We build camera aircraft in a small shop and sell them through dealers to film and survey crews. The next one is a compact coaxial octocopter: eight rotors in four stacked pairs, with a pilot's camera and satellite positioning. Crews want to send up a good camera without losing it when a motor quits, so it has to stay up and land on any seven motors. Figure on 100 aircraft a year. It's a premium product: reliability and easy repair come before cost, but I don't want money tied up in tooling.

It carries 1.8 kg of gimbal and camera for 15 minutes. Ready to fly with its battery, but without the camera, keep it under 6.5 kg so one person can handle it. It has to pack into a case 1.1 m long, 0.6 m wide and 0.6 m high inside, and be set up in the field without tools. The battery is changed without tools too. It works outdoors in fair weather, on dusty ground and wet grass, and should take a flat drop of 0.2 m onto its feet, loaded, with nothing bent.

The gimbals our dealers stock hang from two 12 mm round rails running fore and aft; their hanger plates are drilled to our spacing. Crews slide the camera along to balance it. Leave 150 mm free under the rails, even in a hard landing. The gimbal takes 18.5 V at up to 2 A through an eight-pole, A-coded M12 x 1 plug, and the picture must not show rotor vibration. A dealer should be able to change a motor, a propeller or a whole arm on the bench with hand tools and no soldering iron.

The designer's answer:

I start with the loads. I budget 6.48 kg ready to fly; with the camera that makes 8.28 kg, or 81.2 N, so each pair of rotors carries 20.3 N in hover. If one motor stops, its partner has to carry that share alone with something left for control. That sizes the rotors. The case sizes the folding, and the 0.2 m drop sizes the landing gear.

**Eight rotors on one pack**

The gimbal wants 18.5 V, so the pack has five lithium cells. At 20 Ah it holds 370 Wh and weighs 2.19 kg. A 16 Ah pack would save 0.44 kg, but last only 13.5 minutes with 15% left in it. I take 444 mm propellers, with the four rotor axes on an 890 mm circle. Neighbouring axes are then 629 mm apart, which leaves 185 mm between the discs.

The motors are bought outrunners of 360 rpm/V, driving directly. A gearbox would add wear for torque that the motor already has: hover needs about 0.30 N m against 0.35 lasting and 0.7 peak. At 5,400 rpm I estimate 44 N from a pair and 28 N from an upper rotor alone. That gives 2.2 times the loaded weight with all motors, and 28 N against 20.3 N with one stopped.

Peak torque takes 0.7 / 0.0265 = 26.4 A a motor and 211 A in all. Each motor has its own 35 A controller. The battery plug carries 150 A lasting and 300 A peak, so full throttle is for seconds. Loaded hover takes 1,215 W / 18.5 V = 66 A.

**Arms that fold flat**

Arms hinged downward lose at once. From hinge to pod tip is 375 + 57 = 432 mm, and the hinge stands only 312 mm above the ground. So the arms swing level by 45 degrees, the front pair forward and the rear pair back, each about an upright pin 14.5 mm beside its tube's axis. Folded, the aircraft is 2 x (59.7 + 375 + 57) = 983 mm long. Front rotor axes then lie only 107 mm apart, so rigid propellers can't lie across the aircraft, and set fore and aft they make it 2 x (59.7 + 375 + 222) = 1,313 mm long, too much for the case; the blades fold on their hubs instead.

The arm is a 16 x 1 tube of 7075-T6. One pair on a fresh pack pulls 49 N, 357 mm outside the root block: 17.5 N m on a section modulus of 166 mm³, or 105 MPa. The tube also has to pass four power wires and two signal pairs.

At the pin the moment is 49 x 375 = 18.4 N m. Two plates, 26.5 mm between their middles, take it as 690 N each. A pin loose in thin sheet would wear its holes, so an M4 bolt clamps a hollow pin between the plates with 3.5 kN. I estimate 900 N of grip; that takes a friction coefficient of 0.26, so it must be measured. The arm turns on acetal bushes, and pin and bushes are the parts to renew.

A plain detent would leave the open arm some play. Instead a sprung pawl props the root block on one side and an adjustable stop screw meets the tube on the other, preloaded to about 2 N m. A stopped motor leaves at most 0.7 N m of unbalanced torque on its pod, so the joint stays closed. The same pawl hooks the arm when it is folded, and a thumb frees it in both places.

**Sheet metal or laminate**

The frame is two 1.5 mm plates, 25 mm apart, with the arms, wiring and power board between them. Carbon laminate is the real alternative for plates and tubes: it would bring the aircraft to about 6.03 kg and loaded hover to about 1,120 W. I choose aluminium. It takes clinch nuts pressed straight into the sheet, stands bolt clamping without crushing, and bends before it breaks in the landing gear. The price is about 0.45 kg, and it shows in the flight time.

At 100 a year the plates are cut by laser, and the pivot and latch holes are reamed in one shared jig so that both ends of each pin line up. Panels, battery housing, cradles and tube joints are sintered in PA12: sleeves, hexagon sockets and tray channels come with the shape, and there is no mould to pay for. Root blocks, clamps and yokes are milled; pins and posts are turned. The lid is phenolic laminate on a nylon wall, so that the satellite receiver and antennas don't stand on metal.

**Landing on the payload rails**

Separate shock struts would add four mechanisms. The 12 mm payload rails are there anyway, so they become the springs. With 390 N at a foot 175 mm outboard of the rail's support, the moment is 68 N m; a 2 mm wall gives 136 mm³, so the rail reaches 500 MPa, about the yield of 7075-T6. The rail ends are drilled out to 10 mm, because they see 0.54 of that moment and keep 0.65 of the strength. I estimate 19 J for the four legs, a flat drop of 0.21 m loaded.

Rails and gear hang on eight silicone balls of 3 N/mm. About 2.4 kg of payload and gear moves against 5.9 kg of aircraft, an effective 1.7 kg, which gives 19 Hz. The rotors turn at 61 Hz in hover, so about a ninth of their shake should pass. If a ball tears, a washer wider than the hole still holds the rail. Levers lock the rails by hand after balancing.

**Wiring, building and repair**

The pack slides into a bay under the plates on a tray, from behind; the top is left to the antennas. It is 95 mm wide, and the tray's channels measure 119 mm outside, which the bay's waist, 123 mm inside, just takes. Two thumb screws hold the tray's door, and the keyed battery plug is the main isolator. The power board has a socket for each controller, reached with the lid off. Wires run inside the arm tubes, with slack in a bow at the fold.

The latches go onto the lower plate first, then the top plate, the finished arms, the board and the end panels. The battery bay follows on four bolts, then rails, legs and skids, the lid, the propellers, which are balanced on the bench, and last the battery. With the lid off, an arm comes out on four plugs, two end-panel screws and its pivot bolt. A motor unplugs from its controller in the pod.

**Check against the brief**

- Payload, 1.8 kg: met on estimated thrust, 2.2 to 1; to be confirmed in flight.
- Fifteen minutes loaded: not shown. 370 Wh / 1,215 W is 18.3 minutes to empty, or 15.5 with 15% left in the pack, but the power is estimated: hover with the camera on must measure 1,258 W at most, or weight must come off.
- Under 6.5 kg without camera: to be weighed. I estimate 6.48 kg, 6.33 for the parts and about 0.15 for the wires. The 0.02 kg left is less than the estimate can be wrong by. Carbon arm tubes would save 0.1 kg.
- Any one motor out: to be tested. The lift is there on paper; control is not yet shown. The partner left alone needs about 0.7 x 20.3 / 28 = 0.51 N m, above its lasting 0.35, so the crew must land soon. How long motor and plugs stand the 19 A must still be worked out.
- Case, 1,100 x 600 x 600 mm: met. 983 mm long, 506 wide over the skid plugs, 497 high with the video antenna on.
- Set-up and battery change without tools: met, if the gimbal's hangers open by hand; closed ones can't pass the tees. The blades must be swung in before the arms fold.
- 150 mm under the rails: met standing, with 182 mm under the rail carriers. Not shown in a hard landing: about 158 with the rails sprung an estimated 24 mm, which the drop test must measure. The front levers hang lower, just outside the rails, and come down to about 151; they must be set pointing up.
- Drop of 0.2 m: to be tested. The margin is only a twentieth, for a smooth floor and centred rails, and the nylon joints are in the load path. Joints and off-centre rails have yet to be calculated, and the rail's wall thickened if need be. The splayed legs push the feet apart with 390 x 51 / 184 = 108 N each, and on a smooth floor only the joints' grip on the skids holds that.
- Gimbal rails and plug: met in size, with hanger plates drilled for rails 182.4 mm apart. Gimbals must also stand the full pack's 21 V. A steady 2 A isn't shown, because the socket's poles and the fuse are rated at just that: the fuse must go up a size, and the poles' heat be tested. Vibration in the picture: to be tested.
- Repair without soldering: met, if spare motors come with their plugs fitted.
- Dust and wet grass: to be tested. Anodised and stainless parts suit them, but the motors are open and the bay's floor has windows, so this is no rain aircraft.
- Cost: not costed.

Weak spots still open: loaded, it takes off at 8.28 kg, so where a 7 kg limit applies it may carry only 0.52 kg, and I must ask where the crews fly. No fuse lies between pack and motors; a short circuit relies on the pack's own protection, which must be proven, or a main fuse added. The stop screws need setting again as the latches wear.

design.py (build123d, millimetres) builds the pieces and their assembly, and ends with product, the parts list, where each made piece names the folder of its shop programs. Its other words: bodies: what moves as one, the first standing still; joins: how the copies of a body hold; joints: a tree, each at 0 in the pose drawn; stops: copies that meet at the end of a range; springs: their two ends; cables: drawn only; order: each copy with the way it comes from, and how far; show: about six seconds of the product at work; carries: the load of its use; yearly: how many are made in a year; spec: the ratings, loads, sizes and flows of such a product; drives: what moves each axis; tools: tool points with their payload; balances: it walks, flies, swims or balances. Part 1 of 3:

FILE: design.py
"""Coaxial eight-rotor camera drone with folding arms. x forward, y left, z up."""

from math import atan, copysign, cos, degrees, pi, radians, sin, sqrt, tan

from build123d import *


# ---------------------------------------------------------------- main sizes
ARM_Z = 312
ROTOR_RADIUS = 445
PLATE = 1.5
GAP = 25  # between the centre plates, and between the plates of a pod
TUBE_WALL = 1
M3_CLEAR, M4_CLEAR, CLINCH_HOLE = 3.4, 4.5, {3: 4.2, 4: 5.4}
M3_FIT, M4_FIT = 3.1, 4.1  # reamed in one jig, so that pivot, pawl and cradle stand true to each other
PRINT_FIT, PRINT_SLIDE = 0.2, 0.3
STANDOFF_D, STANDOFF_THREAD = 5, 10
SLEEVE_BORE, SLEEVE_D = 5.4, 8
WALL = 1.5
EDGE_BREAK = 0.3  # chamfer on the cut edges of what is too large to tumble: plates, tray and rails
LOWER_Z = ARM_Z - GAP / 2 - PLATE
DECK_Z = ARM_Z - GAP / 2
TOP_Z = ARM_Z + GAP / 2 + PLATE

# name, heading, root turned over, upper rotor anticlockwise (1) or clockwise (-1), angles of the upper and lower propeller
ARMS = [
    ("front right", -45, False, 1, (38.5, 42.5)),
    ("front left", 45, True, -1, (-44, -44)),
    ("rear left", 135, False, 1, (36, 35)),
    ("rear right", 225, True, -1, (-45, -44)),
]
BLADE_SWING = {15: -9}

# ---------------------------------------------------------------- centre frame (outlines: the left half, nose to tail)
DECK_OUTLINE = [(158, 6), (120, 60), (75, 105), (-75, 105), (-108, 72), (-122, 15)]
SIDE_POST, NOSE_POST, TAIL_POST = (32, 100.5), (129, 35), (-103, 38)
SIDE_PANEL_LENGTH, SIDE_PANEL_Y = 120, 103.7
NOSE_PANEL = [(156.5, 5.5), (128, 46)]
TAIL_PANEL = [(-120.5, 15), (-113, 46)]
# x, y, length, width of the cable ways and lightening windows
TOP_WINDOWS = [(0, -75, 44, 28), (86, 0, 24, 40)]
LOWER_WINDOWS = [(0, 0, 64, 44), (0, 43, 64, 26), (0, -43, 64, 26), (88, 0, 66, 44), (-70, 0, 40, 40), (138, 0, 18, 22),
                 *((x, s * 50, length, width) for x, length, width in ((-88, 18, 44), (94, 28, 38)) for s in (-1, 1))]
WINDOW_R = 5

LID_H = 35
LID_OUTLINE = [(130, 20), (104, 25), (42, 63), (26, 95), (-26, 95), (-42, 63), (-93, 45)]
LID_POSTS = [(125, 15.5), (39, 58.5), (-86, 42)]
LID_Z = TOP_Z + LID_H + PLATE

BAY_H = 72
FLOOR_Z = LOWER_Z - BAY_H
BAY_BACK = -114
BAY_SIDE = [(119, 60), (74.5, 104), (55, 104), (37, 63), (-37, 63), (-55, 104), (-74.5, 104), (-107, 71.5), (BAY_BACK, 45)]
BAY_NOSE, BAY_CHIN = [(156.5, 5.5), (131, 43)], [(132, 14), (131, 43)]
FLOOR_WAIST = [(48, 104), (18, 88), (-18, 88), (-48, 104)]
FLOOR_WINDOWS = [(x, 0, 64, 107) for x in (-71, 0, 71)] + [(x, y, 48, 16) for x in (-73, 73) for y in (-71, 71)]  # the tray's channels stand between them
FOOT_BOLT, FOOT_T = (42, 92), 2
BAY_POST_AF, BAY_POST_THREAD, POST_SOCKET = 7, 10, (12.5, 10)  # the housing's hexagon sockets: outside, length

# ---------------------------------------------------------------- fold joint (x along the arm, y to the side that it folds to)
ARM_D, ARM_START, ARM_END = 16, 62, ROTOR_RADIUS + 35
PIVOT = (70, 14.5)
FOLD = 45
PIVOT_D, PIVOT_PLAY, PIN_CHAMFER = 8, 0.05, 0.3
BUSH_D, BUSH_LENGTH, BUSH_FLANGE_D, BUSH_FLANGE, BUSH_PRESS = 10, 10, 14, 1.9, 0.08
BUSH_BORE = 8.1  # closes to 8 when the bush is pressed into the anodised block, and the pin keeps its play
BLOCK_END, BLOCK_H, BLOCK_SIDE, BLOCK_LUG_R = 88, 21, 10.5, 8
EAR_Z, EAR_END, SLIT = (-8.5, 5), 18, 1  # the upper ear ends behind the pinch screws; the lower one runs on as the horn
HORN_R, HOOK_PLAY, HOOK_RELIEF = 43, 0.5, (3, 19)  # the horn's rim about the pivot; the relief behind its hook: radius, and degrees about the pawl's post
PINCH_SCREWS = [(67, -14.2), (80, -14.2)]
KEY_D, KEY_LENGTH, ROOT_KEY_X = 2, 4, 68  # the key stands near the tube's inner end, where the block has taken the bending out of it
PAWL_AT, PAWL_Z, CRADLE_POST = (107, -22), -6.5, (118, -22)
PAWL_T, PAWL_SWING, PAWL_HUB_R, PAWL_TOOTH, PAWL_LIFT = 4, 16, 6.5, 4.5, 0.5
PAWL_BACK, PAWL_SEAT, PAWL_NOTCH = -7.5, (-12, -4.5), 9.8
LATCH_SPRING = {"wire": 0.8, "outer": 7, "active_coils": 6, "free_length": 18.5, "fitted_length": 12}  # 16 N shut: 10 N at the tooth, which drops in as a hand pushes the arm home
CRADLE_X, CRADLE_H, CRADLE_SEAT, CRADLE_RELIEF = (106, 124), GAP - 0.5, ARM_D + 0.5, 0.75
STOP_POST_D, STOP_POST_THREAD = 8, 7.5
STOP_HEAD, STOP_LENGTH, STOP_RANGE = (7, 4), 14, 1.5  # the M4 stop screw adjusts 1.5 each way; the pieces stray by 0.45 at most

# ---------------------------------------------------------------- pod (about the rotor axis, x outward)
POD_BACK, POD_BACK_FLAT = -40, 21
FAIRING_T, FAIRING_HOLE = 0.8, 16.4
FAIRING_H, FAIRING_LAND = GAP - 0.3, 20  # clear of the plates near the tube clamps, and pinched by them at its widest
FAIRING_CORNER, FAIRING_FLAT, FAIRING_SIDE = (10, 67), 2, (75, 67.5)  # inside radius and angle of each roll
FAIRING_TAB, FAIRING_TAB_FROM, TAB_SPAN = 4, 1.2, GAP + 2 * PLATE - 0.4
POD_RIM = 0.7
POD_TIP_POST = 46
CLAMP_X, CLAMP_LENGTH, CLAMP_WIDTH, CLAMP_BOLT_Y, CLAMP_SPLIT = 30, 6, 30, 11.5, 0.8
LEAD_AT, LEAD_HOLE = (18.5, 16), (13.4, 6.4)  # the motor's plug passes through it
WIRE_SLOT = (-12, 24, 9)  # in the sides of the tube: x, length, width
ESC, ESC_AT, ESC_PAD = (34, 8, 23.3), (-4, 17.5), 1
MR30, MR30_Z = (12.4, 5.2, 3, 3.5), -6  # three-pole motor plug: length, width, poles, pitch

# ---------------------------------------------------------------- motor, hub and blades
MOTOR_D, MOTOR_H = 48, 38
MOTOR_CIRCLE, MOTOR_THREAD = 25, 6  # four M3 on a 25 circle
HUB_SCREW_Y, PILOT_D = 6, 4  # propeller seat: two M3 12 apart round a 4 pilot
MOTOR_BEARINGS, LEAD_ANGLE = (3, 22), 41  # the phase leads leave by the window of the base at this angle
BLADE_X, PROP_PITCH = 28, 155
YOKE_BOSS_D, YOKE_WIDTH, YOKE_ARM = 21, 14, (3, 6.5)
YOKE_POCKET_D, YOKE_SEAT, CAP_GAP = 18, 5, 0.3  # the cap stands clear of the boss, and bears on the blades' washers alone
BLADE_ROOT_T, BLADE_ROOT_W = 5.5, 15
BLADE_PIN_D, BLADE_PIN_PLAY, BLADE_SHOULDER, BLADE_THREAD = 4, 0.03, 12, 7  # shoulder screw 4 x 12 with M3; its shoulder ends 1 inside the yoke
BLADE_BUSH, BLADE_BOND = (6, 5), 0.08
LARGE_WASHER = {3: (9, 0.8, 3.2), 4: (12, 1, 4.3)}  # ISO 7093: outside, thickness, bore
BLADE_WASHER = LARGE_WASHER[4]
HUB_HOLE_X, HUB_HOLE_D = 6.5, 4
CAP_T, CAP_WIDTH, CAP_MIDDLE_D, CAP_SLOT = 2, 15, 24, (17.5, 9, 3)
BLADE_Z = YOKE_ARM[1] + BLADE_WASHER[1] + BLADE_ROOT_T / 2
CAP_Z = BLADE_Z + BLADE_ROOT_T / 2 + BLADE_WASHER[1]
YOKE_H = CAP_Z - CAP_GAP
# radius, leading edge, chord, thickness, share of the full pitch angle
BLADE_ROWS = [(35, 7, 14, 5, 0), (46, 8, 16, 5, 0.15), (60, 14, 32, 4.8, 0.8), (78, 18, 45, 4.2, 1), (104, 19, 45, 3.6, 1), (140, 16.5, 39, 2.9, 1),
              (178, 12.5, 31, 2.2, 1), (204, 9, 25, 1.8, 1), (215, 5, 20, 1.4, 1), (222, -6, 8, 1, 1)]
BLADE_FOLD = ({-132: "Hub yoke", 133.5: "Hub cap"}, {-129.5: "Hub cap", 135: "Hub yoke"})  # what a blade of an upper and a lower rotor meets

# ---------------------------------------------------------------- landing gear
RAIL_D, RAIL_LENGTH, LEG_D = 12, 500, 25
BOBBIN_D, BOBBIN_H, BOBBIN_WALL = 15, 8.5, 1.2
DAMPER_SLEEVE, DAMPER_WASHER, DAMPER_TRAVEL = (6, 20), LARGE_WASHER[4], 3
RAIL_DROP = 32.5
RAIL_Z = FLOOR_Z - PLATE - RAIL_DROP
CARRIER_X, CARRIER_D, CARRIER_EAR, LEVER_AT, LEVER_STUD, LEVER_HUB = (-24, 14), 18, 10, (-18.5, 10.3), 20, 6
CARRIER_CUP, CARRIER_WALL, CARRIER_HOLE, CARRIER_SLIT = 22, 2, 9, 2.5
LEG_X, LEG_SPAN, SPLAY = 184, 197.5, 15
TEE_FLOOR, TEE_MOUTH, TEE_D, TEE_CROSS_D, TEE_CROSS_LENGTH, TEE_GRIP, TEE_SLIT = 16, 38, 29.4, 16.6, 28, 13, 1.5
TEE_CROSS_BORE = RAIL_D + 0.05  # reamed
TEE_BOLTS, TEE_WASHER, TEE_SEAT_D = [(0, 9.5), (-18.5, 33)], LARGE_WASHER[3], 10.4  # across and along the leg; each seat takes the washer and a nut driver
RAIL_WALL, SKID_WALL, LEG_WALL = 2, 0.8, 0.6  # the rails are the landing springs: they yield at 390 N a leg and 19 J, a drop of 0.21 m (2.0 m/s) with the payload and no lift
RAIL_END_BORE, RAIL_END_DEPTH = 10, 110  # 0.65 of the strength is left there, for 0.54 of the peak moment
LEAD_IN = 0.5

# ---------------------------------------------------------------- battery and electronics
BATTERY, BATTERY_X, GRIP_PAD = (190, 95, 54), 8, (191, 95, 1.5)
TRAY_T, TRAY_Z, TRAY_WIDTH, TRAY_NECK, TRAY_PLAY = 1.5, FLOOR_Z + 5, 115, 107, 0.5  # 5.5 stays free above the straps, and 3.8 below
TRAY_FLANGE, TRAY_CORNER, TRAY_LEAD_IN = 8, 4, 8  # the flanges' height, and how far they end short of door and front
END_STOP, STOP_PAD, STOP_PAD_Z, END_STOP_PLAY = (44, 16), (13, 44, 1.5), TRAY_Z + 10, 0.5  # the stops: width, height; foam keeps the soft pack off them
STOP_REACH = BATTERY[0] / 2 + END_STOP_PLAY + STOP_PAD[2]
TRAY_FRONT, REAR_STOP_X = BATTERY_X + STOP_REACH + TRAY_T, BATTERY_X - STOP_REACH
RUNNER_T, RUNNER_LEDGE, RUNNER_LIP = 1.6, 6, 3.5  # the channels of the housing that the tray runs in
DOOR_WIDTH, DOOR_TOP, DOOR_R, DOOR_NOTCH, DOOR_SCREW, DOOR_HOLE = 141, LOWER_Z - 1, 3, (27, 49), (63.5, 258), 4
FERRULE_HOLE, FERRULE_H, FINGER_AT, FINGER_D = 5.6, 5, (31, 277), 20
TRAY_WINDOWS = [(-77, 0, 36, 83), (-21, 0, 44, 83), (29, 0, 44, 83), (83, 0, 24, 83)]  # the rear stop is bent up out of the first
STRAP_X, STRAP_W, STRAP_T, STRAP_SLOT_R = (-51, 61), 20, 1.2, 0.5
STRAP_TAIL, BUCKLE = 45, (25, 9, 2.6)
PLUG, PLUG_X, PLUG_GRIP, PLUG_NOSE, CONTACT_D, CONTACT_Y = (28, 30, 14), -122, 17, 15, 8, 6.5
SOCKET_EAR, SOCKET_EAR_T = (23.5, 19.5), 6
PAYLOAD_AT, PAYLOAD_D, PAYLOAD_THREAD, PAYLOAD_INSERT = (119, 0), 12, 7, (8.1, 9)  # M12 x 1 socket, A-coded, IEC 61076-2-101
PAYLOAD_SHANK, PAYLOAD_FLAT, PAYLOAD_AF, PAYLOAD_NUT_T, PAYLOAD_BACK = (16, 12), 7, 19, 3, 12  # M16 x 1.5, mounted from behind
BOARD, BOARD_CORNER, BOARD_HOLES, BOARD_SPACER = (100, 62, 2.4), 5, (42.5, 24.5), 6
BOARD_Z = DECK_Z + BOARD_SPACER
BOARD_TOP = BOARD_Z + BOARD[2]
TERMINAL_AT, TERMINAL, TERMINAL_THREAD, TERMINAL_PINS, TERMINAL_HOLE = (-41.5, 9), (13, 13, 7), 6.5, (2.54, 5), 1.5  # pins: pitch, and how many in a row
LUG_T, LUG_BARREL = 2, (11, 26, 9)  # from, to, across
XT30, XT30_HOLE, ARM_SOCKETS_X, ARM_SOCKETS_Y = (10.2, 5.2, 2, 5), 1.8, (7.5, 19), 26.5  # length, width, poles, pitch
PLUG_BASE, PLUG_DEPTH, PLUG_BODY = 4, 6, 12  # of the XT30 and MR30 pairs
SIGNAL_SOCKETS_X, SIGNAL_SOCKETS_Y = (28.2, 35.3), 27  # a two-pole socket for each speed controller
BOW_Y, BOW_Z, SADDLE = 62, 5, (12, 19)  # the wires of a front and a rear arm cross in a saddle, one bundle above the other
FRONT_SOCKETS_X = 45.5  # ahead of the controller plate, so that these leads are plugged with it in place
SOCKETS = {"throttle": (0, 17.5), "power": (0, -17.5), "auxiliary": (16, -17.5),
           **{name: (FRONT_SOCKETS_X, y) for name, y in (("video", 16.2), ("camera", 7.8), ("switch", -1.2), ("payload", -13.3))}}
CONTROLLER, CONTROLLER_PAD, CONTROLLER_PAD_AT = (82, 50, 16), (14, 14, 4), (30, 15)
HATCH_PLAY, HATCH_SCREW, HATCH_BAYS = 1, (57, 25), [(0, 0, 78, 98), (46, 0, 40, 38)]
CONTROLLER_PLATE = [(42, 19), (44, 21), (61, 21), (61, 29), (43.5, 29), (37, 22.5)]  # a quarter, with its ear
RECEIVER, RECEIVER_AT, TRANSMITTER, TRANSMITTER_AT = (40, 24, 12), (0, 72), (22, 36, 9), (-73, 0)
CAMERA, CAMERA_X, CAMERA_Z, LENS_D, CAMERA_THREAD = 19, 108, 344, 14, 5
BRACKET_T, BRACKET_LENGTH, BRACKET_BOLT, SHIELD = 2, 18, 4.5, (20, 22, 33)  # the shield: how far ahead, width, height
GPS_AT, GPS_D, GPS_H, GPS_PAD, GPS_LAMP = (36, -4), 52, 12, (42, 3), (-55, 5, 2)  # its lamp: bearing, width, height
GROMMET_AT, BUTTON_AT, LAMP_AT, SMA_AT, HOLDER_AT = (-33, -40), (-36, 46), (-7, -77), (-78, -34), (13, 60)
GROMMET_HOLE, BUTTON_HOLE, LAMP_HOLE, SMA_HOLE, COAX_HOLE = 11.5, 9, 4, 6.5, 5  # the first two pass their leads' plugs; SMA bulkhead: 6.5 panel hole
GPS_LEAD_D = 2.6
SMA_D, SMA_LENGTH, SMA_MATED = 6.35, 9.5, 7
HOLDER_POST_X, HOLDER_H = 13, 33
ROD_D, ROD_LENGTH, ROD_WAY = 2.6, 118, (78, 58, 54)
ANTENNA_FOOT, ANTENNA_STEM, ANTENNA_STEM_D = 23, 95, 4
SWITCH_CUT = (12.9, 19.2)


# ================================================================ helpers
def both_sides(half):
    """A closed outline from its left half."""
    return [*half, *((x, -y) for x, y in reversed(half))]


def pair(point):
    return [(point[0], -point[1]), point]


def four(point):
    return [(sx * point[0], sy * point[1]) for sx, sy in ((1, -1), (1, 1), (-1, 1), (-1, -1))]


def on_deck(point):
    """Where a point of the front right arm's own plan lies on the centre plates, as its front left twin."""
    return ((point[0] + point[1]) / sqrt(2), (point[0] - point[1]) / sqrt(2))


def turned(point, angle):
    a = radians(angle)
    return (point[0] * cos(a) - point[1] * sin(a), point[0] * sin(a) + point[1] * cos(a))


def outline(points, inset=0, radius=0):
    with BuildSketch() as sketch:
        with BuildLine():
            Polyline(*points, close=True)
        make_face()
        if inset:
            offset(amount=-inset, kind=Kind.INTERSECTION)
        if radius:
            fillet(sketch.vertices(), radius)
    return sketch.sketch


def section(points):
    """A half section (r, z) to revolve about z."""
    return Plane.XZ * outline(points)


def plate(points, holes, windows=()):
    """A flat piece: holes are (x, y, d), windows (x, y, length, width)."""
    with BuildSketch() as sketch:
        add(outline(points, radius=2))
        for x, y, d in holes:
            with Locations((x, y)):
                Circle(d / 2, mode=Mode.SUBTRACT)
        for x, y, length, width in windows:
            with Locations((x, y)):
                RectangleRounded(length, width, WINDOW_R, mode=Mode.SUBTRACT)
    return sketch.sketch


def m3(points):
    return [(x, y, M3_CLEAR) for x, y in points]


def sized(points, d):
    return [(x, y, d) for x, y in points]


def crossing(a, ra, b, rb):
    """Where two circles meet, to the right of the line from centre a to centre b."""
    a, b = Vector(*a), Vector(*b)
    span, way = (b - a).length, (b - a).normalized()
    along = (ra**2 - rb**2 + span**2) / (2 * span)
    point = a + way * along + Vector(way.Y, -way.X) * sqrt(ra**2 - along**2)
    return (point.X, point.Y)


def about(centre, point, angle):
    """The point, turned about that centre."""
    x, y = turned((point[0] - centre[0], point[1] - centre[1]), angle)
    return (centre[0] + x, centre[1] + y)


UP = (Align.CENTER, Align.CENTER, Align.MIN)
DOWN = (Align.CENTER, Align.CENTER, Align.MAX)
SIDE_POSTS, END_POSTS = four(SIDE_POST), [*pair(NOSE_POST), *pair(TAIL_POST)]
BAY_POSTS, CRADLE_POSTS, PIVOTS = four(on_deck(PAWL_AT)), four(on_deck(CRADLE_POST)), four(on_deck(PIVOT))
LID_POINTS = [p for post in LID_POSTS for p in pair(post)]
BRACKET_POINTS = [(CAMERA_X - BRACKET_BOLT, 0), (CAMERA_X + BRACKET_BOLT, 0)]
LATCH_HOLES = sized(BAY_POSTS, M4_FIT) + sized(CRADLE_POSTS, M3_FIT)
TOP_REAMED, LOWER_REAMED = LATCH_HOLES + sized(PIVOTS, M4_FIT), LATCH_HOLES + sized(PIVOTS, CLINCH_HOLE[4])
SOCKET_SCREWS = pair((PLUG_X + SOCKET_EAR[0], SOCKET_EAR[1]))
HOLDER_SCREWS = [(HOLDER_AT[0] + s * HOLDER_POST_X, HOLDER_AT[1]) for s in (-1, 1)]
LID_HOLES = [*m3(LID_POINTS + HOLDER_SCREWS), (*GROMMET_AT, GROMMET_HOLE), (*BUTTON_AT, BUTTON_HOLE), (*LAMP_AT, LAMP_HOLE), (*SMA_AT, SMA_HOLE), (*HOLDER_AT, COAX_HOLE)]
RAIL_Y = on_deck(PAWL_AT)[1]
FOLDED_Y = on_deck(PIVOT)[1] + PIVOT[1]
CHEEK = (Vector(*LID_OUTLINE[1]) + Vector(*LID_OUTLINE[2])) / 2
CHEEK_WAY = (Vector(*LID_OUTLINE[1]) - Vector(*LID_OUTLINE[2])).normalized()
SWITCH_PLANE = Plane((CHEEK.X, -CHEEK.Y, LID_H / 2), x_dir=(CHEEK_WAY.X, -CHEEK_WAY.Y, 0), z_dir=(-CHEEK_WAY.Y, -CHEEK_WAY.X, 0))


# ================================================================ centre frame
def make_top_plate():
    with BuildPart() as part:
        with BuildSketch():
            add(plate(both_sides(DECK_OUTLINE), TOP_REAMED + m3(SIDE_POSTS + END_POSTS + LID_POINTS + BRACKET_POINTS) + sized(four(HATCH_SCREW), CLINCH_HOLE[3]), TOP_WINDOWS))
            add(outline(board_outline(), -HATCH_PLAY, 2), mode=Mode.SUBTRACT)  # the power board lifts out through this hatch
            for x, y, length, width in HATCH_BAYS:  # room for fingers at the plugs of the arms and of the front row, and the way down for their wires
                with Locations((x, y)):
                    RectangleRounded(length, width, WINDOW_R, mode=Mode.SUBTRACT)
        extrude(amount=PLATE, dir=(0, 0, 1))
    return part.part


def make_controller_plate():
    """Bridges the hatch on four ears and carries the flight controller. It leaves open the sockets along both sides and the front of the power board"""
    half = CONTROLLER_PLATE + [(-x, y) for x, y in reversed(CONTROLLER_PLATE)]
    with BuildPart() as part:
        extrude(plate(both_sides(half), m3(four(HATCH_SCREW)), [(0, 0, 40, 30)]), PLATE, dir=(0, 0, 1))
    return part.part


def make_lower_plate():
    holes = LOWER_REAMED + m3(SIDE_POSTS + SOCKET_SCREWS) + sized(four(BOARD_HOLES) + END_POSTS, CLINCH_HOLE[3])
    with BuildPart() as part:
        extrude(plate(both_sides(DECK_OUTLINE), holes, LOWER_WINDOWS), PLATE, dir=(0, 0, 1))
    return part.part


def make_floor_plate():
    edge = both_sides([*BAY_CHIN, *BAY_SIDE[:2], *FLOOR_WAIST, *BAY_SIDE[-3:]])
    with BuildPart() as part:
        with BuildSketch():
            add(plate(edge, sized(BAY_POSTS, M4_CLEAR) + m3(four(FOOT_BOLT)), FLOOR_WINDOWS))
            with Locations(PAYLOAD_AT):
                add(payload_shank(0.15), mode=Mode.SUBTRACT)
        extrude(amount=PLATE, dir=(0, 0, 1))
    return part.part


def make_lid_plate():
    with BuildPart() as part:
        extrude(plate(both_sides(LID_OUTLINE), LID_HOLES), PLATE, dir=(0, 0, 1))
    return part.part


def make_lid_wall():
    with BuildPart() as part:
        with BuildSketch():
            add(outline(both_sides(LID_OUTLINE), 0.3))
            add(outline(both_sides(LID_OUTLINE), 0.3 + WALL), mode=Mode.SUBTRACT)
            with Locations(*LID_POINTS):
                Circle(SLEEVE_D / 2)
                Circle(SLEEVE_BORE / 2, mode=Mode.SUBTRACT)
        extrude(amount=LID_H)
        with BuildSketch(Plane.YZ.offset(LID_OUTLINE[0][0])):  # camera window
            RectangleRounded(20, 2 * (CAMERA_Z - TOP_Z + 11), 2)
        extrude(amount=-3, mode=Mode.SUBTRACT)
        with BuildSketch(SWITCH_PLANE):
            Rectangle(*SWITCH_CUT)
        extrude(amount=-3, mode=Mode.SUBTRACT)
    return part.part


def make_side_panel():
    with BuildPart() as part:
        with BuildSketch():
            with Locations((0, SIDE_PANEL_Y - SIDE_POST[1] - WALL / 2)):
                Rectangle(SIDE_PANEL_LENGTH, WALL)
            with Locations((-SIDE_POST[0], 0), (SIDE_POST[0], 0)):
                Circle(SLEEVE_D / 2)
                Circle(SLEEVE_BORE / 2, mode=Mode.SUBTRACT)
        extrude(amount=GAP)
    return part.part


def end_panel(half, post):
    """The wall between two arms. A pad at each end, tied to the sleeve, stops the folded arm."""
    (x, y), stop = post, FOLDED_Y - ARM_D / 2
    out = 1 if x > 0 else -1
    face = [*((px, -py) for px, py in reversed(half)), *half]
    corner = half[1][0] - out
    with BuildSketch() as sketch:
        add(outline(face + [(px - out * 1.2 * WALL, py) for px, py in reversed(face)]))
        for s in (-1, 1):
            add(outline([(x - 3.5 * out, s * y), (x + 5.5 * out, s * y), (corner, s * (stop - 1)), (corner, s * stop), (x - 5 * out, s * stop)]))
        with Locations(*pair(post)):
            Circle(SLEEVE_D / 2)
            Circle(SLEEVE_BORE / 2, mode=Mode.SUBTRACT)
        Rectangle(400, 2 * stop, mode=Mode.INTERSECT)
    return sketch.sketch


def make_nose_panel():
    with BuildPart() as part:
        extrude(end_panel(NOSE_PANEL, NOSE_POST), GAP, dir=(0, 0, 1))
    return part.part


def make_tail_panel():
    with BuildPart() as part:
        extrude(end_panel(TAIL_PANEL, TAIL_POST), GAP, dir=(0, 0, 1))
        with Locations((PLUG_X, 0)):  # window of the battery socket
            Box(PLUG[0], PLUG[1] + 2 * PRINT_SLIDE, PLUG[2] + PRINT_SLIDE, align=UP, mode=Mode.SUBTRACT)
    return part.part


def bay_shape(inset):
    """The bay so far inside its skin: upright walls, and a chin of three flat facets under the nose."""
    (x, y), (cx, cy) = BAY_NOSE[0], BAY_CHIN[0]
    facets = [[(x, s * y, BAY_H), (cx, s * cy, 0), (BAY_CHIN[1][0], s * BAY_CHIN[1][1], 0)][::s] for s in (-1, 1)] + [[(x, y, BAY_H), (cx, -cy, 0), (cx, cy, 0)]]
    with BuildPart() as part:
        extrude(outline(both_sides(BAY_NOSE + BAY_SIDE), inset), BAY_H, dir=(0, 0, 1))
        for a, b, c in facets:
            split(bisect_by=Plane(a, z_dir=(Vector(b) - Vector(a)).cross(Vector(c) - Vector(a))).offset(-inset), keep=Keep.BOTTOM)
    return part.part


def make_bay_housing():
    """Stands on the floor plate. The bay posts are put into its hexagon sockets, which hold them while their bolts are turned. The battery tray runs in its two channels."""
    side, ledge = TRAY_WIDTH / 2 + TRAY_PLAY, TRAY_Z - FLOOR_Z
    lip, wall, tie = ledge + TRAY_FLANGE + TRAY_PLAY, side + RUNNER_T, TRAY_FRONT + 1.5
    inside = outline(both_sides(BAY_CHIN + BAY_SIDE), WALL / 2)
    socket_d, socket_h = POST_SOCKET
    with BuildPart() as part:
        add(bay_shape(0))
        add(bay_shape(WALL), mode=Mode.SUBTRACT)
        with BuildSketch():  # the channels' walls and their ribs
            with Locations(*pair((tie, side + RUNNER_T / 2))):
                Rectangle(tie - BAY_BACK, RUNNER_T, align=(Align.MAX, Align.CENTER))
            for s in (-1, 1):
                for x in (-20, 20, tie):
                    add(outline([(x - 1, s * side), (x + 1, s * side), (x + 1, s * 80), (x - 1, s * 80)]))
            add(inside, mode=Mode.INTERSECT)
        extrude(amount=lip + RUNNER_T)
        with BuildSketch(Plane.XY.offset(ledge - RUNNER_T)):  # ledges
            with Locations(*pair(((BAY_BACK + TRAY_FRONT + 2) / 2, side - RUNNER_LEDGE / 2))):
                Rectangle(TRAY_FRONT - BAY_BACK - 2, RUNNER_LEDGE)
        extrude(amount=RUNNER_T)
        with BuildSketch(Plane.XZ.offset(side - RUNNER_LIP), Plane.XZ.offset(-side)):  # lips, with flared mouths
            add(outline([(BAY_BACK + 28, lip + RUNNER_T), (BAY_BACK + 36, lip), (TRAY_FRONT, lip), (TRAY_FRONT, lip + RUNNER_T)]))
        extrude(amount=RUNNER_LIP, dir=(0, -1, 0))
        with Locations((tie, 0)):  # the tie between the channels
            Box(2, 2 * wall, ledge, align=UP)
        with BuildSketch():  # door posts
            for s in (-1, 1):
                add(outline([(BAY_BACK, s * side), (BAY_BACK + 10, s * side), (BAY_BACK + 10, s * (DOOR_SCREW[0] + 4.5)), (BAY_BACK, s * (DOOR_SCREW[0] + 4.5))]))
        extrude(amount=BAY_H - 32)
        with BuildSketch() as sockets:  # each is webbed to two walls
            for x, y in BAY_POSTS:
                with Locations((x - copysign(8, x), y)):
                    Rectangle(16, RUNNER_T)
                with Locations((x, y + copysign(8, y))):
                    Rectangle(RUNNER_T, 16)
            add(inside, mode=Mode.INTERSECT)
            with Locations(*BAY_POSTS):
                Circle(socket_d / 2)
                RegularPolygon((BAY_POST_AF + PRINT_FIT) / 2, 6, major_radius=False, mode=Mode.SUBTRACT)
        extrude(amount=socket_h, dir=(0, 0, 1))
        extrude(Pos(0, 0, BAY_H - socket_h) * sockets.sketch, socket_h, dir=(0, 0, 1))
        with Locations(*((x, y, z) for x, y in BAY_POSTS for z in (socket_h, BAY_H))):  # lead-ins
            Cone(BAY_POST_AF / 2, BAY_POST_AF / 2 + 1.2, 1.2, align=DOWN, mode=Mode.SUBTRACT)
        with BuildSketch(Plane.XY.offset(BAY_H - FOOT_T)):  # a deck that stiffens the nose
            add(outline(both_sides(BAY_NOSE), 1))
            with Locations((NOSE_POST[0], 0)):
                Rectangle(10, 2 * BAY_NOSE[1][1], mode=Mode.SUBTRACT)
        extrude(amount=FOOT_T, dir=(0, 0, 1))
        with BuildSketch():  # feet in the notches
            with Locations(*four((FOOT_BOLT[0] + 2.5, FOOT_BOLT[1]))):
                RectangleRounded(13, 8, 2)
            with Locations(*four(FOOT_BOLT)):
                Circle(M3_CLEAR / 2, mode=Mode.SUBTRACT)
        extrude(amount=FOOT_T)
        with BuildSketch(Plane.XZ):  # doorway, with a ramp up to the ledges
            add(outline([(BAY_BACK - 1, ledge - 3), (BAY_BACK + 3, ledge - 3), (BAY_BACK + 3, ledge - 0.8), (BAY_BACK + 8, ledge), (BAY_BACK + 8, BAY_H + 1), (BAY_BACK - 1, BAY_H + 1)]))
        extrude(amount=side, both=True, mode=Mode.SUBTRACT)
        with BuildSketch(Plane.YZ.offset(BAY_BACK)):
            with Locations(*((s * DOOR_SCREW[0], DOOR_SCREW[1] - FLOOR_Z) for s in (-1, 1))):
                Circle(DOOR_HOLE / 2)
        extrude(amount=8.5, mode=Mode.SUBTRACT)
    return part.part


def make_bay_post():
    """Hangs on a steel M4 bolt that passes through both centre plates and the pawl post; the damper's bolt goes into its foot."""
    with BuildPart() as part:
        with BuildSketch():
            RegularPolygon(BAY_POST_AF / 2, 6, major_radius=False)
        extrude(amount=BAY_H)
        with Locations((0, 0, 0), (0, 0, BAY_H)):
            Cylinder(2, 2 * BAY_POST_THREAD, mode=Mode.SUBTRACT)
            Cylinder(1.65, 2 * (BAY_POST_THREAD + 3), mode=Mode.SUBTRACT)
    return part.part


# ================================================================ fold joint
def make_arm_tube():
    x, length, width = WIRE_SLOT
    with BuildPart() as part:
        with BuildSketch(Plane.YZ.offset(ARM_START)):
            Circle(ARM_D / 2)
            Circle(ARM_D / 2 - TUBE_WALL, mode=Mode.SUBTRACT)
        extrude(amount=ARM_END - ARM_START)
        with BuildSketch(Plane.XZ):  # the wires leave for the speed controllers
            with Locations((ROTOR_RADIUS + x, 0)):
                SlotOverall(length, width)
        extrude(amount=ARM_D, both=True, mode=Mode.SUBTRACT)
        with Locations((ROOT_KEY_X, 0), (ROTOR_RADIUS - CLAMP_X, 0)):
            Cylinder(KEY_D / 2 + 0.05, 2 * ARM_D, mode=Mode.SUBTRACT)
    return part.part


PAWL_REACH = PAWL_AT[0] - BLOCK_END


def block_plan():
    """The root block from above: lug, tube seat, and the horn, which is also the lower pinch ear. The pawl props the horn's front in flight, and drops behind its hook when the arm is folded."""
    (x, y), r, (relief_r, relief_angle) = PIVOT, 5, HOOK_RELIEF
    post, hook_r = about(PIVOT, PAWL_AT, -FOLD), PAWL_REACH - PAWL_TOOTH - HOOK_PLAY
    tip, front = crossing(PIVOT, HORN_R, post, hook_r), (BLOCK_END, y - sqrt(HORN_R**2 - (BLOCK_END - x) ** 2))
    root = about(post, tip, -relief_angle)
    centre = [p + (q - p) * (1 + relief_r / hook_r) for p, q in zip(post, root)]
    top = (centre[0], centre[1] + relief_r)
    with BuildSketch() as sketch:
        with BuildLine():
            Polyline((ARM_START, y), (ARM_START, top[1]), top)
            ThreePointArc(top, (centre[0] + relief_r, centre[1]), root)
            RadiusArc(root, tip, -hook_r)
            RadiusArc(tip, front, -HORN_R)
            Polyline(front, (BLOCK_END, BLOCK_SIDE), (x + BLOCK_LUG_R + r, BLOCK_SIDE))
            RadiusArc((x + BLOCK_LUG_R + r, BLOCK_SIDE), (x + BLOCK_LUG_R, BLOCK_SIDE + r), r)
            RadiusArc((x + BLOCK_LUG_R, BLOCK_SIDE + r), (x + 1, y + BLOCK_LUG_R), 1 - BLOCK_LUG_R)
            Line((x + 1, y + BLOCK_LUG_R), (x, y + BLOCK_LUG_R))
            RadiusArc((x, y + BLOCK_LUG_R), (ARM_START, y), -BLOCK_LUG_R)
        make_face()
        fillet(sketch.vertices().sort_by_distance(tip)[0], 0.3)
    return sketch.sketch


def make_root_block():
    with BuildPart() as part:
        extrude(block_plan(), BLOCK_H / 2, both=True)
        for y, z, way in ((BLOCK_SIDE, EAR_Z[0], Align.MAX), (BLOCK_SIDE, EAR_Z[1], Align.MIN), (EAR_END, -SLIT / 2, Align.MIN)):
            with Locations((PIVOT[0], -y, z)):
                Box(60, 30, BLOCK_H, align=(Align.CENTER, Align.MAX, way), mode=Mode.SUBTRACT)
        with Locations((PIVOT[0], 0, 0)):
            Cylinder(ARM_D / 2, 60, rotation=(0, 90, 0), mode=Mode.SUBTRACT)
            Box(60, HORN_R, SLIT, align=(Align.CENTER, Align.MAX, Align.CENTER), mode=Mode.SUBTRACT)
        with Locations(PIVOT):
            Cylinder(BUSH_D / 2, BLOCK_H, mode=Mode.SUBTRACT)
        with Locations(*PINCH_SCREWS):
            Cylinder(M3_CLEAR / 2, BLOCK_H, align=UP, mode=Mode.SUBTRACT)
            Cylinder(1.5, BLOCK_H, align=DOWN, mode=Mode.SUBTRACT)
        with Locations((ROOT_KEY_X, 0)):
            Cylinder(KEY_D / 2, BLOCK_H, align=UP, mode=Mode.SUBTRACT)
        with Locations(Pos(BLOCK_END, 0, 0) * Rot(0, -90, 0)):  # lead-in for the tube
            Cone(ARM_D / 2 + 0.3, ARM_D / 2 - 0.1, 0.4, align=UP, mode=Mode.SUBTRACT)
    return part.part


def make_pivot_bush():
    bore, r = BUSH_BORE / 2, (BUSH_D + BUSH_PRESS) / 2
    with BuildPart() as part:
        revolve(section([(bore, -BUSH_LENGTH), (r - 0.3, -BUSH_LENGTH), (r, 0.6 - BUSH_LENGTH), (r, 0), (BUSH_FLANGE_D / 2, 0), (BUSH_FLANGE_D / 2, BUSH_FLANGE), (bore, BUSH_FLANGE)]), Axis.Z)
    return part.part


def make_pivot_pin():
    """A hollow pin, for the arm and for the pawl. An M4 bolt at 2.8 N m clamps it between the plates with 3.5 kN, so that friction (900 N) takes the arm's 690 N and nothing moves in their holes."""
    with BuildPart() as part:
        Cylinder((PIVOT_D - PIVOT_PLAY) / 2, GAP, align=UP)
        chamfer(part.edges().filter_by(GeomType.CIRCLE), PIN_CHAMFER)
        Cylinder(M4_FIT / 2, GAP, align=UP, mode=Mode.SUBTRACT)
    return part.part


def pawl_plan():
    """About its post: both flanks of the tooth are arcs about it, so no load turns it. The spring sits in the notch. The tail is for the thumb, and stands off the tube only when the tooth is home."""
    rest, inner, heel = STOP_POST_D / 2, PAWL_REACH - PAWL_TOOTH, (0, PAWL_BACK)
    pivot = turned((PIVOT[0] - PAWL_AT[0], PIVOT[1] - PAWL_AT[1]), -PAWL_SWING)
    crest = [crossing(pivot, HORN_R + PAWL_LIFT, (0, 0), r) for r in (PAWL_REACH, inner)]
    flank, throat = turned((-PAWL_REACH, 0), 12), turned((-inner, 0), 9)
    with BuildSketch() as sketch:
        with BuildLine():
            RadiusArc(flank, crest[0], PAWL_REACH)
            RadiusArc(crest[0], crest[1], -HORN_R - PAWL_LIFT)
            RadiusArc(crest[1], throat, -inner)
            Polyline(throat, (-2.5, 7.5), (17, 7.5), (27, 5), (27, 0.5), (19, rest), (PAWL_HUB_R, rest), (PAWL_HUB_R, -1))
            RadiusArc((PAWL_HUB_R, -1), heel, PAWL_HUB_R)
            Polyline(heel, (flank[0], PAWL_BACK), flank)
        make_face()
        for corner in (throat, (19, rest), (PAWL_HUB_R, rest)):
            fillet(sketch.vertices().sort_by_distance(corner)[0], 1.4)
        with Locations(PAWL_SEAT):
            RectangleRounded(PAWL_NOTCH, 8, 1.4, align=(Align.CENTER, Align.MAX), mode=Mode.SUBTRACT)
        Circle(PIVOT_D / 2, mode=Mode.SUBTRACT)
    return sketch.sketch


def make_pawl():
    with BuildPart() as part:
        extrude(pawl_plan(), PAWL_T / 2, both=True)
    return part.part


def make_latch_spring():
    with BuildPart() as part:
        Cylinder(LATCH_SPRING["outer"] / 2, LATCH_SPRING["fitted_length"], align=UP)
        Cylinder(LATCH_SPRING["outer"] / 2 - LATCH_SPRING["wire"], LATCH_SPRING["fitted_length"], align=UP, mode=Mode.SUBTRACT)
    return part.part


SPRING_SEAT = (PAWL_AT[0] + PAWL_SEAT[0], PAWL_AT[1] + PAWL_SEAT[1] - LATCH_SPRING["fitted_length"], PAWL_Z)
STOP_PLACE = Pos(CRADLE_POST[0], -ARM_D / 2 - STOP_HEAD[1], 0) * Rot(-90, 0, 0)


def make_cradle():
    """Guides the open arm onto the stop screw. The pawl lies in its slot, below that screw, and the spring in its wing."""
    (x0, x1), (px, py), seat, r = CRADLE_X, PAWL_AT, SPRING_SEAT, CRADLE_SEAT / 2
    stop = [tuple(a + b for a, b in zip(PAWL_AT, turned((x, PAWL_BACK), PAWL_SWING))) for x in (-21, -6, 0)]
    with BuildPart() as part:
        with BuildSketch():
            add(outline([(x0, 1), (x0, -12), (px - 7, py + 4), (px - 7, py - 6), (px - 1, py - 10), (px + 4, py - 10), (CRADLE_POST[0] - 2, py - 4), (x1, py), (x1, 1)], radius=1))
            with Locations(CRADLE_POST):
                Circle(STOP_POST_D / 2 + 1.3)
        extrude(amount=CRADLE_H / 2, both=True)
        with BuildSketch(Plane.XY.offset(-CRADLE_H / 2)):  # wing
            add(outline([stop[0], stop[1], (px - 1, py - 7), (px + 4, py - 10), (seat[0] + 7.5, seat[1] - 2), (stop[0][0], seat[1] - 2)]))
        extrude(amount=2 * (CRADLE_H / 2 + PAWL_Z), dir=(0, 0, 1))
        with BuildSketch(Plane.YZ.offset(x0 - 1)):  # seat of the tube, with a lead-in
            with Locations((-CRADLE_RELIEF, 0)):
                Circle(r)
            add(outline([(-CRADLE_RELIEF, r), (2, r + 1), (2, -r - 1), (-CRADLE_RELIEF, -r)]))
        extrude(amount=x1 - x0 + 2, mode=Mode.SUBTRACT)
        with BuildSketch(Plane.XY.offset(PAWL_Z)):  # slot of the pawl
            add(outline([(stop[0][0], r), stop[0], stop[2], (px + 7.1, py - 1), (x1 + 1, py - 1), (x1 + 1, r)]))
            with Locations((px, py - 1)):
                Circle(PAWL_HUB_R + 0.7)
        extrude(amount=PAWL_T / 2 + 0.25, both=True, mode=Mode.SUBTRACT)
        with Locations((*PIVOT, PAWL_Z)):  # the horn swings through here
            Cylinder(HORN_R + 0.8, PAWL_T + 1, mode=Mode.SUBTRACT)
            Cylinder(HORN_R + 0.8, -PAWL_Z, align=UP, mode=Mode.SUBTRACT)
        with Locations(Pos(*seat) * Rot(-90, 0, 0)):
            Cylinder(LATCH_SPRING["outer"] / 2 + 0.6, LATCH_SPRING["fitted_length"], align=UP, mode=Mode.SUBTRACT)
        with Locations(STOP_PLACE):  # the stop screw, and the way for its key
            Cylinder(M4_CLEAR / 2, 2 * GAP, align=DOWN, mode=Mode.SUBTRACT)
        with Locations((CRADLE_POST[0], -ARM_D / 2 - STOP_HEAD[1] - STOP_RANGE, PAWL_Z)):
            Box(STOP_HEAD[0] + 1, ARM_D, STOP_HEAD[0] / 2 + 0.5 - PAWL_Z, align=(Align.CENTER, Align.MIN, Align.MIN), mode=Mode.SUBTRACT)
        with Locations(PAWL_AT):
            Cylinder((PIVOT_D + PRINT_FIT) / 2, GAP, mode=Mode.SUBTRACT)
        with Locations(CRADLE_POST):
            Cylinder((STOP_POST_D + PRINT_FIT) / 2, GAP, mode=Mode.SUBTRACT)
    return part.part


def make_stop_post():
    """Clamped between the plates, in their reamed holes. It carries the stop screw, and the pawl's tail rests on it"""
    with BuildPart() as part:
        Cylinder(STOP_POST_D / 2, GAP, align=UP)
        chamfer(part.edges().filter_by(GeomType.CIRCLE), PIN_CHAMFER)
        with Locations((0, 0, 0), (0, 0, GAP)):
            Cylinder(1.5, 2 * STOP_POST_THREAD, mode=Mode.SUBTRACT)
            Cylinder(1.25, 2 * (STOP_POST_THREAD + 1), mode=Mode.SUBTRACT)
        with Locations((0, 0, GAP / 2)):
            Cylinder(2, 2 * STOP_POST_D, rotation=(90, 0, 0), mode=Mode.SUBTRACT)
    return part.part


def make_stop_screw():
    """Its acetal head meets the tube. With the arm latched, a key in its tail sets it to touch and 15 degrees more: the arm then lies between pawl and stop with 2 N m and no play"""
    d, height = STOP_HEAD
    with BuildPart() as part:
        revolve(section([(0, -STOP_LENGTH), (1.7, -STOP_LENGTH), (2, 0.3 - STOP_LENGTH), (2, 0), (d / 2, 0), (d / 2, height - 0.3), (d / 2 - 0.3, height), (0, height)]), Axis.Z)
        with BuildSketch(Plane.XY.offset(-STOP_LENGTH)):
            RegularPolygon(1, 6, major_radius=False)
        extrude(amount=2.5, mode=Mode.SUBTRACT)
    return part.part


# ================================================================ pod
def fairing_path(out=0):
    """The left half of the fairing's outer face, or of a line so far outside it: the ends of its straights and arcs, and the last heading."""
    points, heading = [Vector(POD_BACK - out, 0), Vector(POD_BACK - out, POD_BACK_FLAT / 2)], 90
    for (radius, angle), flat in ((FAIRING_CORNER, FAIRING_FLAT), (FAIRING_SIDE, 0)):
        r = radius + FAIRING_T + out
        centre = points[-1] + Vector(*turned((r, 0), heading - 90))
        heading -= angle
        points.append(centre + Vector(*turned((r, 0), heading + 90)))
        points.append(points[-1] + Vector(*turned((flat, 0), heading)))
    return [(p.X, p.Y) for p in points[:-1]], heading


TIP_HEADING = fairing_path()[1]
FAIRING_END = (fairing_path(-FAIRING_T)[0][-1][1] - 0.05) / sin(radians(-TIP_HEADING))  # the last straight, up to the seam


def pod_plan(out, end):
    """The boat shape so far outside the fairing; end: the length of its last straights."""
    p, heading = fairing_path(out)
    last = tuple(a + b for a, b in zip(p[4], turned((end, 0), heading)))
    with BuildSketch() as sketch:
        with BuildLine():
            Line(p[0], p[1])
            RadiusArc(p[1], p[2], FAIRING_CORNER[0] + FAIRING_T + out)
            Line(p[2], p[3])
            RadiusArc(p[3], p[4], FAIRING_SIDE[0] + FAIRING_T + out)
            Line(p[4], last)
            mirror(about=Plane.XZ)
            Line(last, (last[0], -last[1]))
        make_face()
    return sketch.sketch


def tab_places():
    """The fairing's three tabs, on the middle of its thickness: at the back, and each side of the tip."""
    p, heading = fairing_path(-FAIRING_T / 2)
    x, y = (a + b for a, b in zip(p[4], turned((FAIRING_TAB / 2 + FAIRING_TAB_FROM, 0), heading)))
    return [Pos(*p[0]) * Rot(0, 0, 90), Pos(x, y) * Rot(0, 0, heading), Pos(x, -y) * Rot(0, 0, 180 - heading)]


def make_fairing():
    widest = fairing_path()[0][3][0] + (FAIRING_SIDE[0] + FAIRING_T) * cos(radians(FAIRING_CORNER[1]))
    with BuildPart() as part:
        with BuildSketch() as band:
            add(pod_plan(0, FAIRING_END))
            add(pod_plan(-FAIRING_T, FAIRING_END), mode=Mode.SUBTRACT)
            inner, outer = (tuple(a + b for a, b in zip(fairing_path(out)[0][4], turned((FAIRING_END, 0), TIP_HEADING))) for out in (-FAIRING_T, 0))
            add(outline([inner, outer, (outer[0], -outer[1]), (inner[0], -inner[1])]), mode=Mode.SUBTRACT)  # seam
        extrude(amount=FAIRING_H / 2, both=True)
        with BuildSketch():
            add(band.sketch)
            with Locations((widest, 0)):
                Rectangle(FAIRING_LAND, 80, mode=Mode.INTERSECT)
        extrude(amount=GAP / 2, both=True)
        with Locations(*tab_places()):
            Box(FAIRING_TAB, FAIRING_T, TAB_SPAN)
        with Locations((POD_BACK, 0, 0)):
            Cylinder(FAIRING_HOLE / 2, 4, rotation=(0, 90, 0), mode=Mode.SUBTRACT)
    return part.part


MOTOR_SCREWS = [turned((MOTOR_CIRCLE / 2, 0), a) for a in (45, 135, 225, 315)]
CLAMP_BOLTS = four((CLAMP_X, CLAMP_BOLT_Y))


def make_pod_plate():
    with BuildPart() as part:
        with BuildSketch():
            add(pod_plan(POD_RIM, FAIRING_END + 0.4))
            with Locations(*(place * Pos(0, 1 - FAIRING_T / 2 - 0.1) for place in tab_places())):
                Rectangle(FAIRING_TAB + 0.5, 2, mode=Mode.SUBTRACT)
            with Locations(*MOTOR_SCREWS, *CLAMP_BOLTS, (POD_TIP_POST, 0)):
                Circle(M3_CLEAR / 2, mode=Mode.SUBTRACT)
            with Locations((0, 0), (-19, 0), (19, 0)):  # shaft collar and cooling air
                Circle(5, mode=Mode.SUBTRACT)
            with Locations(LEAD_AT):  # phase leads
                SlotOverall(*LEAD_HOLE, rotation=90, mode=Mode.SUBTRACT)
        extrude(amount=PLATE)
    return part.part


def make_tube_clamp():
    with BuildPart() as part:
        with BuildSketch(Plane.YZ):
            with Locations((0, CLAMP_SPLIT / 2)):
                Rectangle(CLAMP_WIDTH, (GAP - CLAMP_SPLIT) / 2, align=(Align.CENTER, Align.MIN))
            Circle(ARM_D / 2, mode=Mode.SUBTRACT)
        extrude(amount=CLAMP_LENGTH / 2, both=True)
        with Locations(*pair((0, CLAMP_BOLT_Y))):
            Cylinder(M3_CLEAR / 2, GAP, mode=Mode.SUBTRACT)
        Cylinder(KEY_D / 2, GAP, mode=Mode.SUBTRACT)
    return part.part


def pad(length, width, thickness):
    with BuildPart() as part:
        with BuildSketch():
            RectangleRounded(length, width, 1)
        extrude(amount=thickness)
    return part.part


def make_thermal_pad():
    return pad(ESC[0], ESC[1], ESC_PAD)

def keyed(kind, inset=0):
    """The outline of an XT30 or MR30 pair: round at one end and square at the other, so that it mates one way only."""
    length, width = kind[0] - 2 * inset, kind[1] - 2 * inset
    with BuildSketch() as sketch:
        SlotOverall(length, width)
        RectangleRounded(length / 2, width, width / 4, align=(Align.MIN, Align.CENTER))
    return sketch.sketch


def poles(kind):
    return GridLocations(kind[3], 0, kind[2], 1)


def keyed_socket(kind):
    """The live half: its contacts lie sunk in the nose."""
    with BuildPart() as part:
        extrude(keyed(kind), PLUG_BASE, dir=(0, 0, 1))
        extrude(keyed(kind, 0.7), PLUG_BASE + PLUG_DEPTH, dir=(0, 0, 1))
        with Locations((0, 0, PLUG_BASE)), poles(kind):
            Cylinder(1, PLUG_DEPTH, align=UP, mode=Mode.SUBTRACT)
    return part.part


def keyed_plug(kind):
    """Its pins stand inside the shroud; the origin is that of its socket."""
    with BuildPart() as part:
        extrude(Pos(0, 0, PLUG_BASE) * keyed(kind), PLUG_BODY, dir=(0, 0, 1))
        extrude(Pos(0, 0, PLUG_BASE) * keyed(kind, 0.65), PLUG_DEPTH + 0.2, dir=(0, 0, 1), mode=Mode.SUBTRACT)
        with Locations((0, 0, PLUG_BASE + 1)), poles(kind):
            Cylinder(1, PLUG_DEPTH, align=UP)
    return part.part


MOTOR_SOCKET = Pos(*LEAD_AT, MR30_Z - PLUG_BASE) * Rot(0, 0, -90)


def make_speed_controller():
    """The motor's socket stands on its outer end"""
    with BuildPart() as part:
        Box(*ESC)
        fillet(part.edges().filter_by(Axis.Z), 1)
        with Locations(Plane.XZ.offset(-ESC[1] / 2)), GridLocations(0, 3, 1, 7):  # ribs of its heat sink
            Box(ESC[0] - 6, 1.6, 3, mode=Mode.SUBTRACT)
        with Locations((ESC[0] / 2, -1, MR30_Z - 1)):
            Box(LEAD_AT[0] - ESC_AT[0] - ESC[0] / 2, 4, PLUG_BASE - 1, align=(Align.MIN, Align.CENTER, Align.MAX))
        add(Pos(-ESC_AT[0], -ESC_AT[1]) * MOTOR_SOCKET * keyed_socket(MR30))
    return part.part


def make_motor_plug():
    return keyed_plug(MR30)


# ================================================================ motor (bought), standing on z = 0
def make_motor_base():
    low, high = MOTOR_BEARINGS
    with BuildPart() as part:
        revolve(section([(5.5, 0), (18, 0), (18, 1.5), (23.6, 7), (23.6, 11), (22.4, 11), (22.4, 7.6), (17, MOTOR_THREAD), (9, MOTOR_THREAD), (9, 13), (7.5, 13), (7.5, high + 5), (5.5, high + 5),
                         (5.5, high), (4.5, high), (4.5, low + 5), (5.5, low + 5)]), Axis.Z)
        with PolarLocations(21, 8, start_angle=LEAD_ANGLE):
            Box(7, 8, 8, align=UP, mode=Mode.SUBTRACT)
        with Locations(*MOTOR_SCREWS):
            Cylinder(1.5, MOTOR_THREAD, align=UP, mode=Mode.SUBTRACT)
    return part.part


def make_motor_stator():
    """Eighteen wound teeth, 42 x 13."""
    with BuildPart() as part:
        with BuildSketch(Plane.XY.offset(13)):
            Circle(12)
            with PolarLocations(20, 18):
                Rectangle(1.4, 5.6)
            Circle(7.5, mode=Mode.SUBTRACT)
        extrude(amount=13)
        with BuildSketch(Plane.XY.offset(10.5)):
            with PolarLocations(15.5, 18):
                Trapezoid(5.8, 8, 82, rotation=90)
        extrude(amount=18)
    return part.part


def make_motor_bearing():
    with BuildPart() as part:
        revolve(section([(2.5, 0), (3.4, 0), (3.4, 0.3), (4.7, 0.3), (4.7, 0), (5.5, 0), (5.5, 5), (4.7, 5), (4.7, 4.7), (3.4, 4.7), (3.4, 5), (2.5, 5)]), Axis.Z)
    return part.part


def make_motor_ring():
    """The ribbed steel ring with its 24 magnets."""
    r = MOTOR_D / 2
    ribs = [p for z in (15.5, 18, 20.5, 23) for p in ((r, z), (r - 0.4, z + 0.5), (r, z + 1))]
    with BuildPart() as part:
        revolve(section([(r - 1.3, 12), (r, 12), *ribs, (r, 27.5), (r - 1.3, 27.5)]), Axis.Z)
        with BuildSketch(Plane.XY.offset(13)):
            with PolarLocations(22, 24):
                Rectangle(1.8, 4.4)
        extrude(amount=13)
    return part.part


def make_motor_bell():
    """The spoked cap with the shaft and its collar."""
    r, (low, high) = MOTOR_D / 2, MOTOR_BEARINGS
    with BuildPart() as part:
        revolve(section([(0, 1), (3.3, 1), (3.3, low - 0.05), (2.48, low - 0.05), (2.48, high + 5.05), (3.3, high + 5.05), (3.3, 29.5), (10, 29.5), (10, 33), (17, 32.5), (r - 1.6, 29), (r - 1.6, 27.5), (r, 27.5), (r, 29.5),
                         (r - 2, 32.5), (18, 35.3), (12, 36.8), (11, MOTOR_H), (PILOT_D / 2 - 0.02, MOTOR_H), (PILOT_D / 2 - 0.02, MOTOR_H + 3.6), (PILOT_D / 2 - 0.4, MOTOR_H + 4), (0, MOTOR_H + 4)]), Axis.Z)
        with BuildSketch(Plane.XY.offset(29.6)):
            with PolarLocations(17.3, 8, start_angle=22.5):
                add(outline([(-4.8, -3), (4.4, -6.4), (5.4, 0), (4.4, 6.4), (-4.8, 3)]))
        extrude(amount=9, mode=Mode.SUBTRACT)
        with Locations(*((0, s * HUB_SCREW_Y, MOTOR_H) for s in (-1, 1))):
            Cylinder(1.5, 7, align=DOWN, mode=Mode.SUBTRACT)
    return part.part


# ================================================================ hub and blades
def hub_plan(width, middle):
    with BuildSketch() as sketch:
        SlotCenterToCenter(2 * BLADE_X, width)
        Circle(middle / 2)
        fillet([v for v in sketch.vertices() if abs(v.X) < middle / 2 and abs(v.Y) > 1], 6)
    return sketch.sketch


BLADE_PINS = [(-BLADE_X, 0), (BLADE_X, 0)]
HUB_SCREWS = pair((0, HUB_SCREW_Y))
HUB_HOLES = [(-HUB_HOLE_X, 0), (HUB_HOLE_X, 0)]


def make_hub_yoke():
    low, high = YOKE_ARM
    with BuildPart() as part:
        extrude(Pos(0, 0, low) * hub_plan(YOKE_WIDTH, YOKE_BOSS_D + 1), high - low)
        Cylinder(YOKE_BOSS_D / 2, YOKE_H, align=UP)
        with Locations((0, 0, YOKE_SEAT)):
            Cylinder(YOKE_POCKET_D / 2, YOKE_H, align=UP, mode=Mode.SUBTRACT)
        for points, d in ((BLADE_PINS, BLADE_PIN_D), ([(0, 0)], PILOT_D), (HUB_HOLES, HUB_HOLE_D), (HUB_SCREWS, M3_CLEAR)):
            with Locations(*points):
                Cylinder(d / 2, YOKE_H, align=UP, mode=Mode.SUBTRACT)
    return part.part


def make_hub_cap():
    x, length, width = CAP_SLOT
    with BuildPart() as part:
        with BuildSketch():
            add(hub_plan(CAP_WIDTH, CAP_MIDDLE_D))
            with Locations(*BLADE_PINS):
                Circle(M4_FIT / 2, mode=Mode.SUBTRACT)
            with Locations(*HUB_SCREWS, *HUB_HOLES):
                Circle(HUB_HOLE_D / 2, mode=Mode.SUBTRACT)
            with Locations((-x, 0), (x, 0)):
                SlotOverall(length, width, mode=Mode.SUBTRACT)
        extrude(amount=CAP_T)
    return part.part


def make_blade_bolt():
    """The blade's bush turns on its ground shoulder, which cap and yoke hold in double shear against 470 N. The lock nut clamps the root between two PTFE washers with 300 N,
    which keeps it flat up to 1.1 N m of flap; it is set, and set again after wear, until the blade swings with 1.1 N at its tip."""
    r, end = (BLADE_PIN_D - BLADE_PIN_PLAY) / 2, -BLADE_SHOULDER - BLADE_THREAD
    with BuildPart() as part:
        revolve(section([(0, end), (1.15, end), (1.5, end + 0.35), (1.5, -BLADE_SHOULDER), (r - 0.3, -BLADE_SHOULDER), (r, 0.3 - BLADE_SHOULDER), (r, 0), (3.5, 0), (3.5, 2.7), (3.2, 3), (0, 3)]), Axis.Z)
        with BuildSketch(Plane.XY.offset(3)):
            RegularPolygon(1, 6, major_radius=False)
        extrude(amount=-2, mode=Mode.SUBTRACT)
    return part.part


def aerofoil(radius, lead, chord, thickness, share, hand):
    """One section of a blade: elliptical at the shank, cambered and pitched further out."""
    angle = share * degrees(atan(PROP_PITCH / (2 * pi * radius)))
    sides = []
    for side in (1, -1):
        points = []
        for k in range(9):
            s = (1 - cos(pi * k / 8)) / 2
            half = thickness * sqrt(s * (1 - s)) * (1 + share * (0.35 - s))
            y, z = turned((lead - s * chord, side * half + share * chord * 0.14 * s * (1 - s)), angle)
            points.append((radius - BLADE_X, hand * y, z))
        sides.append(Edge.make_spline(points, parameters=list(range(9))))
    return Face(Wire(sides))


def blade(hand):
    """A carbon blade about its pivot; hand 1 turns anticlockwise from above."""
    with BuildPart() as part:
        loft([aerofoil(*row, hand) for row in BLADE_ROWS])
        with BuildSketch():
            with Locations((3.5, 0)):
                SlotOverall(BLADE_ROOT_W + 7, BLADE_ROOT_W)
        extrude(amount=BLADE_ROOT_T / 2, both=True)
        Cylinder((BLADE_BUSH[0] + BLADE_BOND) / 2, BLADE_ROOT_T, mode=Mode.SUBTRACT)
    return part.part


def make_blade_ccw():
    return blade(1)


def make_blade_cw():
    return blade(-1)


# ================================================================ landing gear
def tube(d, length, bore):
    with BuildPart() as part:
        Cylinder(d / 2, length, align=UP)
        Cylinder(bore / 2, length, align=UP, mode=Mode.SUBTRACT)
    return part.part


def make_rail():
    """12 mm tube, the size that gimbal hangers take: thick where it bends in a landing, and drilled out and chamfered at both ends."""
    r, bore, end = RAIL_D / 2, RAIL_D / 2 - RAIL_WALL, RAIL_END_BORE / 2
    cone = RAIL_END_DEPTH + (end - bore) * tan(radians(31))
    half = [(r, EDGE_BREAK), (r - EDGE_BREAK, 0), (end + EDGE_BREAK, 0), (end, EDGE_BREAK), (end, RAIL_END_DEPTH), (bore, cone)]
    with BuildPart() as part:
        revolve(section(half + [(x, RAIL_LENGTH - z) for x, z in reversed(half)]), Axis.Z)
    return part.part


def make_skid():
    return tube(RAIL_D, RAIL_LENGTH, RAIL_D - 2 * SKID_WALL)


def make_leg():
    return tube(LEG_D, LEG_SPAN - 2 * TEE_FLOOR, LEG_D - 2 * LEG_WALL)


def lead_in(d, mouth):
    """The chamfer of a bore whose mouth looks along z of that place."""
    with BuildPart() as part:
        with Locations(mouth):
            Cone(d / 2 - LEAD_IN, d / 2 + LEAD_IN, 2 * LEAD_IN, align=DOWN)
    return part.part


TEE_LEG = Rot(0, SPLAY, 0)
